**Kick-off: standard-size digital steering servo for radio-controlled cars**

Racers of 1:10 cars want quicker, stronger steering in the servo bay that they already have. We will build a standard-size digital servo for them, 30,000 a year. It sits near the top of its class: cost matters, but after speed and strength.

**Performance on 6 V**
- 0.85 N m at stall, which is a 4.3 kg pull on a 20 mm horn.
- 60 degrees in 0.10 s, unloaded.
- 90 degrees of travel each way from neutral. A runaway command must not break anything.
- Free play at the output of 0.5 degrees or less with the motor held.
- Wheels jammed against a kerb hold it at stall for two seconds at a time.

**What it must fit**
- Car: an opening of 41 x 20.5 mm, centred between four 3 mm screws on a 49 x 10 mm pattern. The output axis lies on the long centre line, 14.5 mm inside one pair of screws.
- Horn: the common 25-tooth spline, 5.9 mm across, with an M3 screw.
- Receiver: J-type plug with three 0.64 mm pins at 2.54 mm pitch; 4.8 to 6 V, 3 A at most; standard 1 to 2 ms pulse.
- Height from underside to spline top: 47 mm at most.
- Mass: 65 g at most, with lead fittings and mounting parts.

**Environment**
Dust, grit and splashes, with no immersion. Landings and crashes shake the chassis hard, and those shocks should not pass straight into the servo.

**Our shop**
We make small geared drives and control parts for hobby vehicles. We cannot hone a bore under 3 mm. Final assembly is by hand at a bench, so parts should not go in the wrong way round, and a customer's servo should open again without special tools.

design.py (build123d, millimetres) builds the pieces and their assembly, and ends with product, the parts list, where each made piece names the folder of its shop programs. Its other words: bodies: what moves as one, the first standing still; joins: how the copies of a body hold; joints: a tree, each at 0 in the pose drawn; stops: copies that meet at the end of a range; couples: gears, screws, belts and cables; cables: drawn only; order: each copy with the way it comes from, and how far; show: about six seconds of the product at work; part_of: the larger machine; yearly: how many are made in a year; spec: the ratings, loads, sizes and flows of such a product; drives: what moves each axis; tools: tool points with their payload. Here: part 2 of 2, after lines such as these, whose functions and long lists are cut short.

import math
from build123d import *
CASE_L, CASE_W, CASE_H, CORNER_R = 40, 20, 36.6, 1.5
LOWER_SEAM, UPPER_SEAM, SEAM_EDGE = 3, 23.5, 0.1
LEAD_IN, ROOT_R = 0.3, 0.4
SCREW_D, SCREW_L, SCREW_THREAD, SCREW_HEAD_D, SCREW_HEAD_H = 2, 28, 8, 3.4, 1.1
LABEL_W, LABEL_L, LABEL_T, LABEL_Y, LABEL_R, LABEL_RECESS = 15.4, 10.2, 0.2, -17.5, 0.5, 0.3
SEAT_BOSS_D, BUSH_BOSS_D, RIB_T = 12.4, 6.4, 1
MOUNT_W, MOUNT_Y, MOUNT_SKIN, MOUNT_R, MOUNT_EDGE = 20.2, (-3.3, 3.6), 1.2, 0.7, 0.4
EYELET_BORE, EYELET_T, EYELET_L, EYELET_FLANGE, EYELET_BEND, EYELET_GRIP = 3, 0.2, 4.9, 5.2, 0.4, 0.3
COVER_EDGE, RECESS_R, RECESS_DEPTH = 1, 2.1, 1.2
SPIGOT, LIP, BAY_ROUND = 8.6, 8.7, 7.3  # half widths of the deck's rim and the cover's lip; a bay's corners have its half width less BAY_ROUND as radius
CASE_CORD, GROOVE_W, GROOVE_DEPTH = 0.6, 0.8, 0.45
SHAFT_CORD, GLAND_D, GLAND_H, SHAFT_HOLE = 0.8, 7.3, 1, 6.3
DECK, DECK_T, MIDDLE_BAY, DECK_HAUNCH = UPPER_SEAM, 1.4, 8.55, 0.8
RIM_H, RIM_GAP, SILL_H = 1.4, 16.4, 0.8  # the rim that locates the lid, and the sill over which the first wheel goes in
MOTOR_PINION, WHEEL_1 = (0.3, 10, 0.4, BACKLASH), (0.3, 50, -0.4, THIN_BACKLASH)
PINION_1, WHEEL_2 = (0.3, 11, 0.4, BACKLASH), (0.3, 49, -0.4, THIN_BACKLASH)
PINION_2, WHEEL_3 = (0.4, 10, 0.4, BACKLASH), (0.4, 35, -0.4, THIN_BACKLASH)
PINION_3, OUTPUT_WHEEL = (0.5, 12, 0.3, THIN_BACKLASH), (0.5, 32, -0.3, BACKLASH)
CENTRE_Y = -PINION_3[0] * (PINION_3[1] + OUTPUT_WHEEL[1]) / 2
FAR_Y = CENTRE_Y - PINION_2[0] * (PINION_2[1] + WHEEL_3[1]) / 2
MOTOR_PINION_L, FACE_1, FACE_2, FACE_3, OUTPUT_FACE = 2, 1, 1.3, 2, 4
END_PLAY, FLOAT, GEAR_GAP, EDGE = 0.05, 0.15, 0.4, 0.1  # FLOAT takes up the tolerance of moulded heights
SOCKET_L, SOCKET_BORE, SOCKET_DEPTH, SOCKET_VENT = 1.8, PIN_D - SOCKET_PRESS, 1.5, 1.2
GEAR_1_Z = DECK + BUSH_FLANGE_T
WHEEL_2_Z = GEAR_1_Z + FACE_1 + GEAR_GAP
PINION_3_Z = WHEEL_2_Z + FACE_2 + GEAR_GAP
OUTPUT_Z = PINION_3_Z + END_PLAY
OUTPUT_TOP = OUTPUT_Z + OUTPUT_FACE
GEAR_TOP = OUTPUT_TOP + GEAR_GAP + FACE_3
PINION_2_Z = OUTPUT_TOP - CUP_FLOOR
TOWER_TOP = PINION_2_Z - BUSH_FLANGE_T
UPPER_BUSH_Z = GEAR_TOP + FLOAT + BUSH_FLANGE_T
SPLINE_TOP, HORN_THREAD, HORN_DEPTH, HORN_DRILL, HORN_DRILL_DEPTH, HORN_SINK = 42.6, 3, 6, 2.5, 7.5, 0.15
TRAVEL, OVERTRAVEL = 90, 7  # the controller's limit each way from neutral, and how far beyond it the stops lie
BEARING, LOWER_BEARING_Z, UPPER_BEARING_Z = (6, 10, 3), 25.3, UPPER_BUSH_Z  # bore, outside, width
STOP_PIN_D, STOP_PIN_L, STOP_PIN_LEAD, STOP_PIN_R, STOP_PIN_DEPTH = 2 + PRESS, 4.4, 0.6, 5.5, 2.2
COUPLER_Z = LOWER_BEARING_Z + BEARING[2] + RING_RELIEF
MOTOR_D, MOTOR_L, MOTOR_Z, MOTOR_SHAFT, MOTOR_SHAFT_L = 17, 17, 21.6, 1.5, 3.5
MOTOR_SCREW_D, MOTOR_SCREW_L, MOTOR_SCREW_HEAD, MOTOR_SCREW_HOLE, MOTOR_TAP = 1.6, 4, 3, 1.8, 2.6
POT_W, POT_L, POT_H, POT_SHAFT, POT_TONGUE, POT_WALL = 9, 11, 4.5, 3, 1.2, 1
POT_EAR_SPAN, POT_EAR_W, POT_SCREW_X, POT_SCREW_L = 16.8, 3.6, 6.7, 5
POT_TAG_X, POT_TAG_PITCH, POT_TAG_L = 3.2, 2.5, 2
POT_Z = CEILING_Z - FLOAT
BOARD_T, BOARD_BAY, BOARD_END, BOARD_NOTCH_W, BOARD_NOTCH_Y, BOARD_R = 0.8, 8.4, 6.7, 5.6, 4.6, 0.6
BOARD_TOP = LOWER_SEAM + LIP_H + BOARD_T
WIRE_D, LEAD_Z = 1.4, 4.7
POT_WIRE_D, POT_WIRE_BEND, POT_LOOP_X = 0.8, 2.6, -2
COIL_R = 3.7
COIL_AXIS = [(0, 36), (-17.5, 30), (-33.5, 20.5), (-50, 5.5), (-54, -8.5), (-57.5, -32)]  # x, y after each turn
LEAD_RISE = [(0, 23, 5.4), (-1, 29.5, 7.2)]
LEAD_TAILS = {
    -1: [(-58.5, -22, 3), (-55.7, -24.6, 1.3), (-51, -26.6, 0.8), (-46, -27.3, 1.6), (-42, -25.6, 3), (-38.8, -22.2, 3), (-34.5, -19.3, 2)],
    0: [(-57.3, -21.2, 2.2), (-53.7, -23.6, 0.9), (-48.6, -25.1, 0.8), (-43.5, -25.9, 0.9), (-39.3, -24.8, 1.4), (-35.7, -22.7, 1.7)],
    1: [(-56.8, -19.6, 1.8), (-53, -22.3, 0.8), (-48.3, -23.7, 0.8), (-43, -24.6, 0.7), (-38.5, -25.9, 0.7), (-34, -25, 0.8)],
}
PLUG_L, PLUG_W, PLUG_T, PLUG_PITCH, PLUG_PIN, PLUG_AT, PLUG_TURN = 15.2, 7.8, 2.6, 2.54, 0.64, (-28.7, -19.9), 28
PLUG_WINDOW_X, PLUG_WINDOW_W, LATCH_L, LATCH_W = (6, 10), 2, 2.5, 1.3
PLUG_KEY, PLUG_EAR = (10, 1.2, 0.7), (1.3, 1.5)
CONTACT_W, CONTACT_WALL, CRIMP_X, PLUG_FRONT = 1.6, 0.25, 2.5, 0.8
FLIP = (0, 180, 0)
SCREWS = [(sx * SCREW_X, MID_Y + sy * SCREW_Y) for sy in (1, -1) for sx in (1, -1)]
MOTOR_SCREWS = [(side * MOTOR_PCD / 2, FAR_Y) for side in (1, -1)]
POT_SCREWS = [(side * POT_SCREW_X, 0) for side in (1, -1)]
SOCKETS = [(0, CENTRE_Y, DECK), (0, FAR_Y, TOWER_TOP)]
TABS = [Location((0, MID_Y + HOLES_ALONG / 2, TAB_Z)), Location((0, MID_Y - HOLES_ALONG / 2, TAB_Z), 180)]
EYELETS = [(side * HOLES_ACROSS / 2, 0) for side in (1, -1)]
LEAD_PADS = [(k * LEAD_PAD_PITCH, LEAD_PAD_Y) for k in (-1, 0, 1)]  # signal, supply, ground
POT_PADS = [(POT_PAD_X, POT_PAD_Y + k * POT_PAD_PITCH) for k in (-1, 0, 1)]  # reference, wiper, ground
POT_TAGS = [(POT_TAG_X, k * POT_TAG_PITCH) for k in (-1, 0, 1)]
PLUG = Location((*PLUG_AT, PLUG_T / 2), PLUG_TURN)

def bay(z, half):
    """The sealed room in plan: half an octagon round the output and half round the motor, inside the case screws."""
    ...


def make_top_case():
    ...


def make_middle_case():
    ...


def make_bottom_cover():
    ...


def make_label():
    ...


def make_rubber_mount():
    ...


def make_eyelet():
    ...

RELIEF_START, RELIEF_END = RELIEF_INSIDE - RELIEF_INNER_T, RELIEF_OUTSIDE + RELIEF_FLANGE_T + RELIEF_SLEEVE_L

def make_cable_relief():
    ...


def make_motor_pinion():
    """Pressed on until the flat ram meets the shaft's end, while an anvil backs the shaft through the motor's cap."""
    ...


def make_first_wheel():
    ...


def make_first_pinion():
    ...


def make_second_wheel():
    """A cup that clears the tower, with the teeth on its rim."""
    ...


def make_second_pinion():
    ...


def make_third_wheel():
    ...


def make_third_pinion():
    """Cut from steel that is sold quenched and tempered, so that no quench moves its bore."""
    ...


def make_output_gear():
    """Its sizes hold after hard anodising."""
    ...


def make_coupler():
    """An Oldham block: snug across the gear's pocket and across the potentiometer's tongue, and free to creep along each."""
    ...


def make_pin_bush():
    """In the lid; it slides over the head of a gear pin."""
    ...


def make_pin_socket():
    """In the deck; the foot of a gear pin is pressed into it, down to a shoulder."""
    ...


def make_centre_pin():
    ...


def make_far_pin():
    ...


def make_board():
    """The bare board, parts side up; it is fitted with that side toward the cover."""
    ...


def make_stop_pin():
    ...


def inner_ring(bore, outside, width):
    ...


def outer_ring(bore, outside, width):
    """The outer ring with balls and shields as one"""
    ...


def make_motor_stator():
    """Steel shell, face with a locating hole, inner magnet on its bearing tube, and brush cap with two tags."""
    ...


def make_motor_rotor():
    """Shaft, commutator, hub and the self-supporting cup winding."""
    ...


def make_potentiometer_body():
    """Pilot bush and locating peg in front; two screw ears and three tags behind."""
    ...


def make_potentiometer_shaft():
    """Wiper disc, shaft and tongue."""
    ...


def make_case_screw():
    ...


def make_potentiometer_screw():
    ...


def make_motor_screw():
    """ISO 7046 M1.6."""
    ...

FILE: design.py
def o_ring(bore, cord):
    with BuildPart() as part:
        Torus((bore + cord) / 2, cord / 2)
    return part.part


def make_case_seal():
    """An O-ring as it lies in the groove of a seam."""
    path = bay(0, (SPIGOT + LIP + GROOVE_W) / 2).wire()
    with BuildPart() as part:
        with BuildSketch(Plane(path @ 0, z_dir=path % 0)):
            Circle(CASE_CORD / 2)
        sweep(path=path)
    return part.part


def make_plug_housing():
    """Along +x from the face where the wires enter; the signal wire lies at +y."""
    ways = [(0, k * PLUG_PITCH) for k in (-1, 0, 1)]
    along = (Align.MIN, Align.CENTER, Align.CENTER)
    with BuildPart() as part:
        Box(PLUG_L, PLUG_W, PLUG_T, align=along)
        chamfer(part.edges().group_by(Axis.X)[-1], LEAD_IN)
        with Locations((PLUG_L - LEAD_IN, PLUG_W / 2, -PLUG_T / 2)):
            Box(*PLUG_KEY, align=(Align.MAX, Align.MIN, Align.MIN))
        with Locations((0, PLUG_W / 2)):
            Box(*PLUG_EAR, PLUG_T, align=(Align.MIN, Align.MIN, Align.CENTER))
        with Locations(*ways):
            Box(PLUG_L - PLUG_FRONT, CONTACT_W + END_PLAY, CONTACT_W + END_PLAY, align=along, mode=Mode.SUBTRACT)
            Box(PLUG_L, PLUG_PIN + LEAD_IN, PLUG_PIN + LEAD_IN, align=along, mode=Mode.SUBTRACT)
        # A window over each contact, round the tongue that latches it
        with BuildSketch():
            with Locations(*((PLUG_WINDOW_X[0], y) for _, y in ways)):
                Rectangle(PLUG_WINDOW_X[1] - PLUG_WINDOW_X[0], PLUG_WINDOW_W, align=(Align.MIN, Align.CENTER))
                Rectangle(LATCH_L, LATCH_W, align=(Align.MIN, Align.CENTER), mode=Mode.SUBTRACT)
        extrude(amount=PLUG_T, mode=Mode.SUBTRACT)
        with Locations((PLUG_WINDOW_X[1], 0, PLUG_T / 2)):
            Box(PLUG_WINDOW_X[1] - PLUG_WINDOW_X[0] - LATCH_L, 2 * PLUG_PITCH, LEAD_IN, align=(Align.MAX, Align.CENTER, Align.MAX), mode=Mode.SUBTRACT)
    return part.part


def make_plug_contact():
    """Crimp barrel, box socket and the lug against which the tongue latches."""
    lug, front = PLUG_WINDOW_X[0] + LATCH_L + END_PLAY, PLUG_L - PLUG_FRONT
    with BuildPart() as part:
        with BuildSketch(Plane.YZ.offset(CRIMP_X)):
            Circle(CONTACT_W / 2)
        extrude(amount=lug - CRIMP_X)
        with BuildSketch(Plane.YZ.offset(lug)):
            Rectangle(CONTACT_W, CONTACT_W)
            Rectangle(PLUG_PIN, PLUG_PIN, mode=Mode.SUBTRACT)
        extrude(amount=front - lug)
        with Locations((lug, 0, CONTACT_W / 2)):
            Box(RIB_T, CONTACT_W, CONTACT_WALL, align=(Align.MIN, Align.CENTER, Align.MIN))
    return part.part


def meshed(turn, gear, mate, toward):
    """The turn at which a mate, lying at the angle toward, meshes with a gear that stands at turn."""
    return toward + 180 + 180 / mate[1] - (turn - toward) * gear[1] / mate[1]


def coil_point(turns):
    """The middle wire after so many turns of the coil, and the way from the coil's axis to it."""
    knots = [Vector(*knot) for knot in COIL_AXIS]
    knots = [knots[0] * 2 - knots[1], *knots, knots[-1] * 2 - knots[-2]]
    a, b, c, d = knots[int(turns):int(turns) + 4]
    u, first, second = turns % 1, a * 2 - b * 5 + c * 4 - d, (b - c) * 3 + d - a
    centre = b + (c - a + (first + second * u) * u) * (u / 2) + Vector(0, 0, COIL_R + WIRE_D / 2)
    side = Vector(0, 0, 1).cross(c - a + first * (2 * u) + second * (3 * u * u)).normalized()
    out = side * math.cos(2 * math.pi * turns) + Vector(0, 0, math.sin(2 * math.pi * turns))
    return centre + out * COIL_R, out


def lead_wire(k):
    """One wire of the ribbon (-1 signal, 0 supply, 1 ground), from its pad on the board to its contact in the plug."""
    x, (pad_x, pad_y) = k * WIRE_D, LEAD_PADS[k + 1]
    inside = [((pad_x, pad_y, BOARD_TOP + EDGE), (0, 1, 0.6)), (((pad_x + x) / 2, (pad_y + BOARD_NOTCH_Y) / 2 + 1, LEAD_Z + WIRE_D / 2), (0, 1, 0)),
              ((x, RELIEF_START, LEAD_Z), (0, 1, 0)), ((x, RELIEF_END, LEAD_Z), (0, 1, 0))]
    coil = []
    for turns in (eighth / 8 for eighth in range(2, 36)):
        point, out = coil_point(turns)
        coil.append(point - out.cross(coil_point(turns + 0.01)[0] - point).normalized() * x)
    mouth, crimp = ((PLUG * Pos(depth, -k * PLUG_PITCH)).position for depth in (0, CRIMP_X))
    run = [Vector(inside[-1][0]), *(Vector(p) + Vector(x, 0) for p in LEAD_RISE), *coil, *map(Vector, LEAD_TAILS[k]), mouth]
    free = [(b, (b - a).normalized() + (c - b).normalized()) for a, b, c in zip(run, run[1:], run[2:])]
    return [["case", list(point), list(Vector(way).normalized())] for point, way in (*inside, *free, (mouth, crimp - mouth), (crimp, crimp - mouth))]


def potentiometer_wire(k):
    """From its tag to its pad, by a loop that lets the board be lifted out."""
    (tag_x, tag_y), (pad_x, pad_y), tag_z = POT_TAGS[k], POT_PADS[k], POT_Z - POT_H - POT_TAG_L
    high, low = tag_z - POT_WIRE_BEND, BOARD_TOP + POT_WIRE_BEND
    way = [((tag_x, tag_y, tag_z), BELOW), ((tag_x - POT_WIRE_BEND, tag_y, high), [-1, 0, 0]), ((POT_LOOP_X, tag_y, high), [-1, 0, 0]),
           ((POT_LOOP_X - (high - low) / 2, (tag_y + pad_y) / 2, (high + low) / 2), BELOW),
           ((POT_LOOP_X, pad_y, low), [1, 0, 0]), ((pad_x - POT_WIRE_BEND, pad_y, low), [1, 0, 0]), ((pad_x, pad_y, BOARD_TOP), BELOW)]
    return [["case", list(point), heading] for point, heading in way]


TURN_3 = meshed(0, OUTPUT_WHEEL, PINION_3, -90)
TURN_2 = meshed(TURN_3, WHEEL_3, PINION_2, -90)
TURN_1 = meshed(TURN_2, WHEEL_2, PINION_1, 90)
TURN_MOTOR = meshed(TURN_1, WHEEL_1, MOTOR_PINION, -90)

if __name__ == "__main__":
    bush, socket, mount, eyelet, contact = make_pin_bush(), make_pin_socket(), make_rubber_mount(), make_eyelet(), make_plug_contact()
    case_screw, motor_screw, pot_screw, case_seal = make_case_screw(), make_motor_screw(), make_potentiometer_screw(), make_case_seal()
    assembly = Compound(children=[
        Location() * make_middle_case(),  # Middle case-1
        Location() * make_top_case(),  # Top case-1
        Location() * make_bottom_cover(),  # Bottom cover-1
        Location((0, LABEL_Y, CASE_H - LABEL_RECESS)) * make_label(),  # Label-1
        *[place * mount for place in TABS],  # Rubber mount
        *[place * Pos(x, y, -MOUNT_SKIN - EYELET_T) * eyelet for place in TABS for x, y in EYELETS],  # Eyelet
        *[Location((x, y, RECESS_DEPTH), FLIP) * case_screw for x, y in SCREWS],  # Case screw
        *[Location((0, 0, z)) * case_seal for z in (UPPER_SEAM + GROOVE_DEPTH / 2, LOWER_SEAM - GROOVE_DEPTH / 2)],  # Case seal
        Location((0, 0, UPPER_BEARING_Z + BEARING[2] + GLAND_H / 2)) * o_ring(BEARING[0], SHAFT_CORD),  # Shaft seal-1
        *[Location(place) * socket for place in SOCKETS],  # Pin socket
        *[Location((0, y, UPPER_BUSH_Z), FLIP) * bush for y in (CENTRE_Y, FAR_Y)],  # Pin bush
        Location((0, CENTRE_Y, DECK - SOCKET_DEPTH)) * make_centre_pin(),  # Centre pin-1
        Location((0, FAR_Y, TOWER_TOP - SOCKET_DEPTH)) * make_far_pin(),  # Far pin-1
        Location((0, FAR_Y, MOTOR_Z)) * make_motor_stator(),  # Motor stator-1
        Location((0, FAR_Y, MOTOR_Z)) * make_motor_rotor(),  # Motor rotor-1
        *[Location((x, y, DECK)) * motor_screw for x, y in MOTOR_SCREWS],  # Motor screw
        Location((0, FAR_Y, MOTOR_Z + MOTOR_SHAFT_L - MOTOR_PINION_L), TURN_MOTOR) * make_motor_pinion(),  # Motor pinion-1
        Location((0, CENTRE_Y, GEAR_1_Z), TURN_1) * make_first_wheel(),  # First wheel-1
        Location((0, CENTRE_Y, PINION_3_Z), TURN_1) * Rot(180, 0, 0) * make_first_pinion(),  # First pinion-1
        Location((0, FAR_Y, WHEEL_2_Z), TURN_2) * make_second_wheel(),  # Second wheel-1
        Location((0, FAR_Y, GEAR_TOP), TURN_2) * Rot(180, 0, 0) * make_second_pinion(),  # Second pinion-1
        Location((0, CENTRE_Y, GEAR_TOP - FACE_3), TURN_3) * make_third_wheel(),  # Third wheel-1
        Location((0, CENTRE_Y, PINION_3_Z), TURN_3) * make_third_pinion(),  # Third pinion-1
        Location((0, 0, OUTPUT_Z)) * make_output_gear(),  # Output gear-1
        Location((0, STOP_PIN_R, OUTPUT_TOP - STOP_PIN_DEPTH)) * make_stop_pin(),  # Stop pin-1
        Location((0, 0, COUPLER_Z)) * make_coupler(),  # Coupler-1
        Location((0, 0, UPPER_BEARING_Z)) * inner_ring(*BEARING),  # Upper bearing inner ring-1
        Location((0, 0, UPPER_BEARING_Z)) * outer_ring(*BEARING),  # Upper bearing outer ring-1
        Location((0, 0, LOWER_BEARING_Z)) * inner_ring(*BEARING),  # Lower bearing inner ring-1
        Location((0, 0, LOWER_BEARING_Z)) * outer_ring(*BEARING),  # Lower bearing outer ring-1
        Location((0, 0, POT_Z)) * make_potentiometer_body(),  # Potentiometer body-1
        Location((0, 0, POT_Z)) * make_potentiometer_shaft(),  # Potentiometer shaft-1
        *[Location((x, y, POT_Z - POT_H), FLIP) * pot_screw for x, y in POT_SCREWS],  # Potentiometer screw
        Location((0, 0, BOARD_TOP), FLIP) * make_board(),  # Board-1
        Location((0, 0, LEAD_Z)) * make_cable_relief(),  # Cable relief-1
        PLUG * make_plug_housing(),  # Plug housing-1
        *[PLUG * Pos(0, k * PLUG_PITCH) * contact for k in (1, 0, -1)],  # Plug contact
    ])

CASE_PLASTIC = {"material": "PA6-GF30", "finish": "#26272a plastic"}
BRASS, GEAR_STEEL = {"material": "brass C360", "finish": "brass"}, {"material": "case-hardening steel 16MnCr5", "finish": "steel"}
MOTOR = "coreless DC motor 17 x 17, 6 V, 22000 rpm, 7 mN m, 2.75 A and 16.5 W at stall"
POTENTIOMETER = "servo potentiometer 9 mm with pilot bush and screw ears, 5 kOhm linear, 220 degrees between end stops"
UPPER, LOWER = "ball bearing MR106ZZ 6 x 10 x 3, play MC5", "ball bearing MR106ZZ 6 x 10 x 3, play MC4"  # the press of each seat takes up part of this play
J_PLUG = "servo plug, J type, 3 crimp contacts at 2.54, for 6 V DC 3 A supply and signal"
ABOVE, BELOW = [0, 0, 1], [0, 0, -1]


def copies(name, count):
    return [f"{name}-{k + 1}" for k in range(count)]


def put(names, way=None, travel=20):
    return {"put": [names] if isinstance(names, str) else names, **({"from": way, "travel": travel} if way else {})}


def hinge(name, y, z, **more):
    return {"name": name, "type": "hinge", "on": "case", "moves": name, "at": [0, y, z], "axis": ABOVE, **more}


def mesh(follows, drive, small, large, between):
    return {"follows": follows, "drive": drive, "ratio": -large[1] / small[1], "between": between}


product = {
    "name": "Standard-size digital steering servo with coreless motor and metal gears",
    "yearly": 30000,
    "part_of": "radio-controlled car",
    "pieces": {
        "Top case": {"folder": "top_case", **CASE_PLASTIC},
        "Middle case": {"folder": "middle_case", **CASE_PLASTIC},
        "Bottom cover": {"folder": "bottom_cover", **CASE_PLASTIC},
        "Label": {"folder": "label", "material": "PET", "finish": "#1b1a1c plastic"},
        "Rubber mount": {"folder": "rubber_mount", "material": "rubber NBR", "finish": "black rubber"},
        "Eyelet": {"folder": "eyelet", "material": "brass C260", "finish": "brass"},
        "Cable relief": {"folder": "cable_relief", "material": "rubber NBR", "finish": "black rubber"},

        "Motor pinion": {"folder": "motor_pinion", **BRASS},
        "First wheel": {"folder": "first_wheel", **BRASS},
        "First pinion": {"folder": "first_pinion", **GEAR_STEEL},
        "Second wheel": {"folder": "second_wheel", **GEAR_STEEL},
        "Second pinion": {"folder": "second_pinion", **GEAR_STEEL},
        "Third wheel": {"folder": "third_wheel", **GEAR_STEEL},
        "Third pinion": {"folder": "third_pinion", "material": "alloy steel 42CrMo4", "finish": "steel"},
        "Output gear": {"folder": "output_gear", "material": "aluminium 7075-T6", "finish": "aluminium"},
        "Coupler": {"folder": "coupler", "material": "acetal (POM)", "finish": "white plastic"},
        "Pin bush": {"folder": "pin_bush", **BRASS},
        "Pin socket": {"folder": "pin_socket", **BRASS},
        "Centre pin": {"folder": "centre_pin", "material": "bearing steel 100Cr6", "finish": "steel"},
        "Far pin": {"folder": "far_pin", "material": "bearing steel 100Cr6", "finish": "steel"},
        "Stop pin": {"folder": "stop_pin", "material": "bearing steel 100Cr6", "finish": "steel"},
        "Board": {"folder": "board", "material": "FR4", "finish": "green plastic"},
        "Motor stator": {"bought": MOTOR, "material": "steel", "finish": "zinc steel", "grams": 18,
                         "threads": [{"male": False, "d": MOTOR_SCREW_D, "pitch": 0.35, "from": [x, 0, 0], "to": [x, 0, -MOTOR_TAP]} for x, _ in MOTOR_SCREWS]},
        "Motor rotor": {"bought": MOTOR, "material": "copper", "finish": "copper", "grams": 3},
        "Potentiometer body": {"bought": POTENTIOMETER, "material": "PBT-GF30", "finish": "black plastic", "grams": 1},
        "Potentiometer shaft": {"bought": POTENTIOMETER, "material": "brass", "finish": "brass", "grams": 0.5},
        "Upper bearing inner ring": {"bought": UPPER, "material": "steel", "finish": "steel", "grams": 0.25},
        "Upper bearing outer ring": {"bought": UPPER, "material": "steel", "finish": "steel", "grams": 0.5},
        "Lower bearing inner ring": {"bought": LOWER, "material": "steel", "finish": "steel", "grams": 0.25},
        "Lower bearing outer ring": {"bought": LOWER, "material": "steel", "finish": "steel", "grams": 0.5},
        "Case screw": {"bought": f"thread-forming pan head screw {SCREW_D} x {SCREW_L}, cross recess", "material": "steel", "finish": "nickel",
                       "threads": [{"male": True, "d": SCREW_D, "pitch": -0.6, "from": [0, 0, SCREW_THREAD - SCREW_L], "to": [0, 0, -SCREW_L]}]},
        "Potentiometer screw": {"bought": f"thread-forming pan head screw {SCREW_D} x {POT_SCREW_L}, cross recess", "material": "steel", "finish": "nickel",
                                "threads": [{"male": True, "d": SCREW_D, "pitch": -0.6, "from": [0, 0, 0], "to": [0, 0, -POT_SCREW_L]}]},
        "Motor screw": {"bought": f"countersunk screw ISO 7046 M{MOTOR_SCREW_D} x {MOTOR_SCREW_L} with locking patch", "material": "steel", "finish": "nickel",
                        "threads": [{"male": True, "d": MOTOR_SCREW_D, "pitch": 0.35, "from": [0, 0, -1], "to": [0, 0, -MOTOR_SCREW_L]}]},
        "Case seal": {"bought": f"O-ring 30 x {CASE_CORD} NBR", "material": "rubber NBR", "finish": "black rubber"},
        "Shaft seal": {"bought": f"O-ring {BEARING[0]} x {SHAFT_CORD} NBR", "material": "rubber NBR", "finish": "black rubber"},
        "Plug housing": {"bought": J_PLUG, "material": "PA6", "finish": "#2c2e30 plastic", "grams": 0.25},
        "Plug contact": {"bought": J_PLUG, "material": "phosphor bronze", "finish": "gold", "grams": 0.08},
    },
    "bodies": {
        "case": ["Middle case-1"],
        "output": ["Output gear-1", "Stop pin-1", "Coupler-1", "Upper bearing inner ring-1", "Lower bearing outer ring-1", "Potentiometer shaft-1"],
        "third gear": ["Third wheel-1", "Third pinion-1"],
        "second gear": ["Second wheel-1", "Second pinion-1"],
        "first gear": ["First wheel-1", "First pinion-1"],
        "rotor": ["Motor rotor-1", "Motor pinion-1"],
    },
    "joins": [
        *[[bush, "Top case-1", "press"] for bush in copies("Pin bush", 2)],
        *[[socket, "Middle case-1", "press"] for socket in copies("Pin socket", 2)],
        ["Centre pin-1", "Pin socket-1", "press"],
        ["Far pin-1", "Pin socket-2", "press"],
        *[[f"{gear} pinion-1", f"{gear} wheel-1", "press"] for gear in ("First", "Second", "Third")],
        *[[f"Eyelet-{k + 1}", f"Rubber mount-{k // 2 + 1}", "press"] for k in range(4)],
        ["Motor pinion-1", "Motor rotor-1", "press"],
        ["Stop pin-1", "Output gear-1", "press"],
        ["Coupler-1", "Output gear-1", "press"],
        ["Upper bearing outer ring-1", "Top case-1", "press"],
        ["Lower bearing outer ring-1", "Output gear-1", "press"],
        ["Board-1", "Motor stator-1", "solder"],
        ["Label-1", "Top case-1", "glue"],
    ],
    "joints": [
        hinge("output", 0, OUTPUT_Z, range=[-TRAVEL, TRAVEL]),
        hinge("third gear", CENTRE_Y, PINION_3_Z),
        hinge("second gear", FAR_Y, PINION_2_Z),
        hinge("first gear", CENTRE_Y, GEAR_1_Z),
        hinge("rotor", FAR_Y, MOTOR_Z),
    ],
    "stops": [{"joint": "output", "at": side * (TRAVEL + OVERTRAVEL), "between": ["Stop pin-1", "Top case-1"]} for side in (-1, 1)],
    "couples": [
        mesh("third gear", "output", PINION_3, OUTPUT_WHEEL, ["Third pinion-1", "Output gear-1"]),
        mesh("second gear", "third gear", PINION_2, WHEEL_3, ["Second pinion-1", "Third wheel-1"]),
        mesh("first gear", "second gear", PINION_1, WHEEL_2, ["First pinion-1", "Second wheel-1"]),
        mesh("rotor", "first gear", MOTOR_PINION, WHEEL_1, ["Motor pinion-1", "First wheel-1"]),
    ],
    "drives": [{"joint": "output", "by": ["Motor stator-1", "Motor rotor-1"], "rated": 0.85, "peak": 0.85, "speed": 600, "brake": False}],
    "tools": [{"on": "Output gear-1", "at": [0, 0, SPLINE_TOP], "payload_kg": 4.3}],
    # Supply: 4.8 to 6 V, 2.75 A at stall, from the receiver through the plug and the red and black 0.33 mm2 wires to J1.
    # 3.3 V, 10 mA, from the regulator U2, for the controller U1 and the potentiometer.
    # Motor: H-bridge Q1 to Q4, on copper for 3 A, through its two tags, which are soldered into the board at M1.
    # Current: 10 mOhm resistor R1 in the bridge's return, to U1's amplifier and comparator.
    # U1 ends each pulse at 2.85 A, and holds the motor to 0.6 A once a stall has lasted 2 s.
    # Potentiometer: three wires to J2, its wiper to U1's converter. Command: the white wire, J1, to U1's timer.
    # There is no brake, fan or stop button; the drive stops when the receiver's supply is switched off.
    "cables": [
        *[{"d": WIRE_D, "finish": colour, "through": lead_wire(k)} for k, colour in ((-1, "#ddd5bd plastic"), (0, "#a51d28 plastic"), (1, "black plastic"))],
        *[{"d": POT_WIRE_D, "finish": colour, "through": potentiometer_wire(k)} for k, colour in enumerate(("red plastic", "yellow plastic", "green plastic"))],
    ],
    "order": [
        put("Middle case-1"),
        put(copies("Pin socket", 2), ABOVE),
        # The potentiometer goes in at mid-travel; its end stops keep the tongue from standing half a turn off
        put(["Potentiometer body-1", "Potentiometer shaft-1"], BELOW, 35),
        put(copies("Potentiometer screw", 2), BELOW, 25),
        {"group": "first gear", "steps": [put("First wheel-1"), put("First pinion-1", ABOVE)]},
        {"put": ["@first gear"], "path": [[0, 0, SILL_H - EDGE], [CASE_W, 0, 0]]},
        put(["Centre pin-1", "Far pin-1"], ABOVE),
        {"group": "motor", "steps": [put(["Motor stator-1", "Motor rotor-1"]), put("Motor pinion-1", ABOVE)]},
        put("@motor", BELOW, 30),
        put(copies("Motor screw", 2), ABOVE),
        {"group": "output", "steps": [put("Output gear-1"), put("Stop pin-1", ABOVE), put("Coupler-1", BELOW),
                                      put(["Lower bearing inner ring-1", "Lower bearing outer ring-1"], BELOW)]},
        put("@output", ABOVE),
        {"group": "second gear", "steps": [put("Second wheel-1"), put("Second pinion-1", ABOVE)]},
        put("@second gear", ABOVE),
        {"group": "third gear", "steps": [put("Third pinion-1"), put("Third wheel-1", ABOVE)]},
        put("@third gear", ABOVE),
        # The train and the shaft seal are greased before the lid goes on; grease is no piece
        put("Case seal-1", ABOVE, 25),
        {"group": "lid", "steps": [put("Top case-1"), put([*copies("Pin bush", 2), "Shaft seal-1"], BELOW),
                                   put(["Upper bearing inner ring-1", "Upper bearing outer ring-1"], BELOW)]},
        put("@lid", ABOVE, 25),
        # The lead is drawn through its relief, and all six wires are soldered to the board, before these two go in
        put("Cable relief-1", BELOW),
        put("Board-1", BELOW),
        {"group": "cover", "steps": [put("Bottom cover-1"), put("Case seal-2", ABOVE)]},
        put("@cover", BELOW),
        # The case screws lie outside both seals; each is driven to 100 N, 18 MPa under its head
        put(copies("Case screw", 4), BELOW, 35),
        put("Label-1", ABOVE),
        put("Rubber mount-1", [0, 1, 0]),
        put("Rubber mount-2", [0, -1, 0]),
        put(copies("Eyelet", 4), BELOW, 10),
        put(["Plug housing-1", *copies("Plug contact", 3)], ABOVE),
    ],
    "show": [{"move": {"output": angle}, "seconds": seconds} for angle, seconds in ((60, 1), (-60, 1.4), (0, 0.8), (85, 1), (-85, 1.4), (0, 0.8))],
    "spec": {
        "grams": 56, "volts": 6, "watts": 16.5,
        "mates": [["Output gear-1", "M3"]],
        "loads": [{"joint": "output", "newton_metres": 0.85}],
    },
}
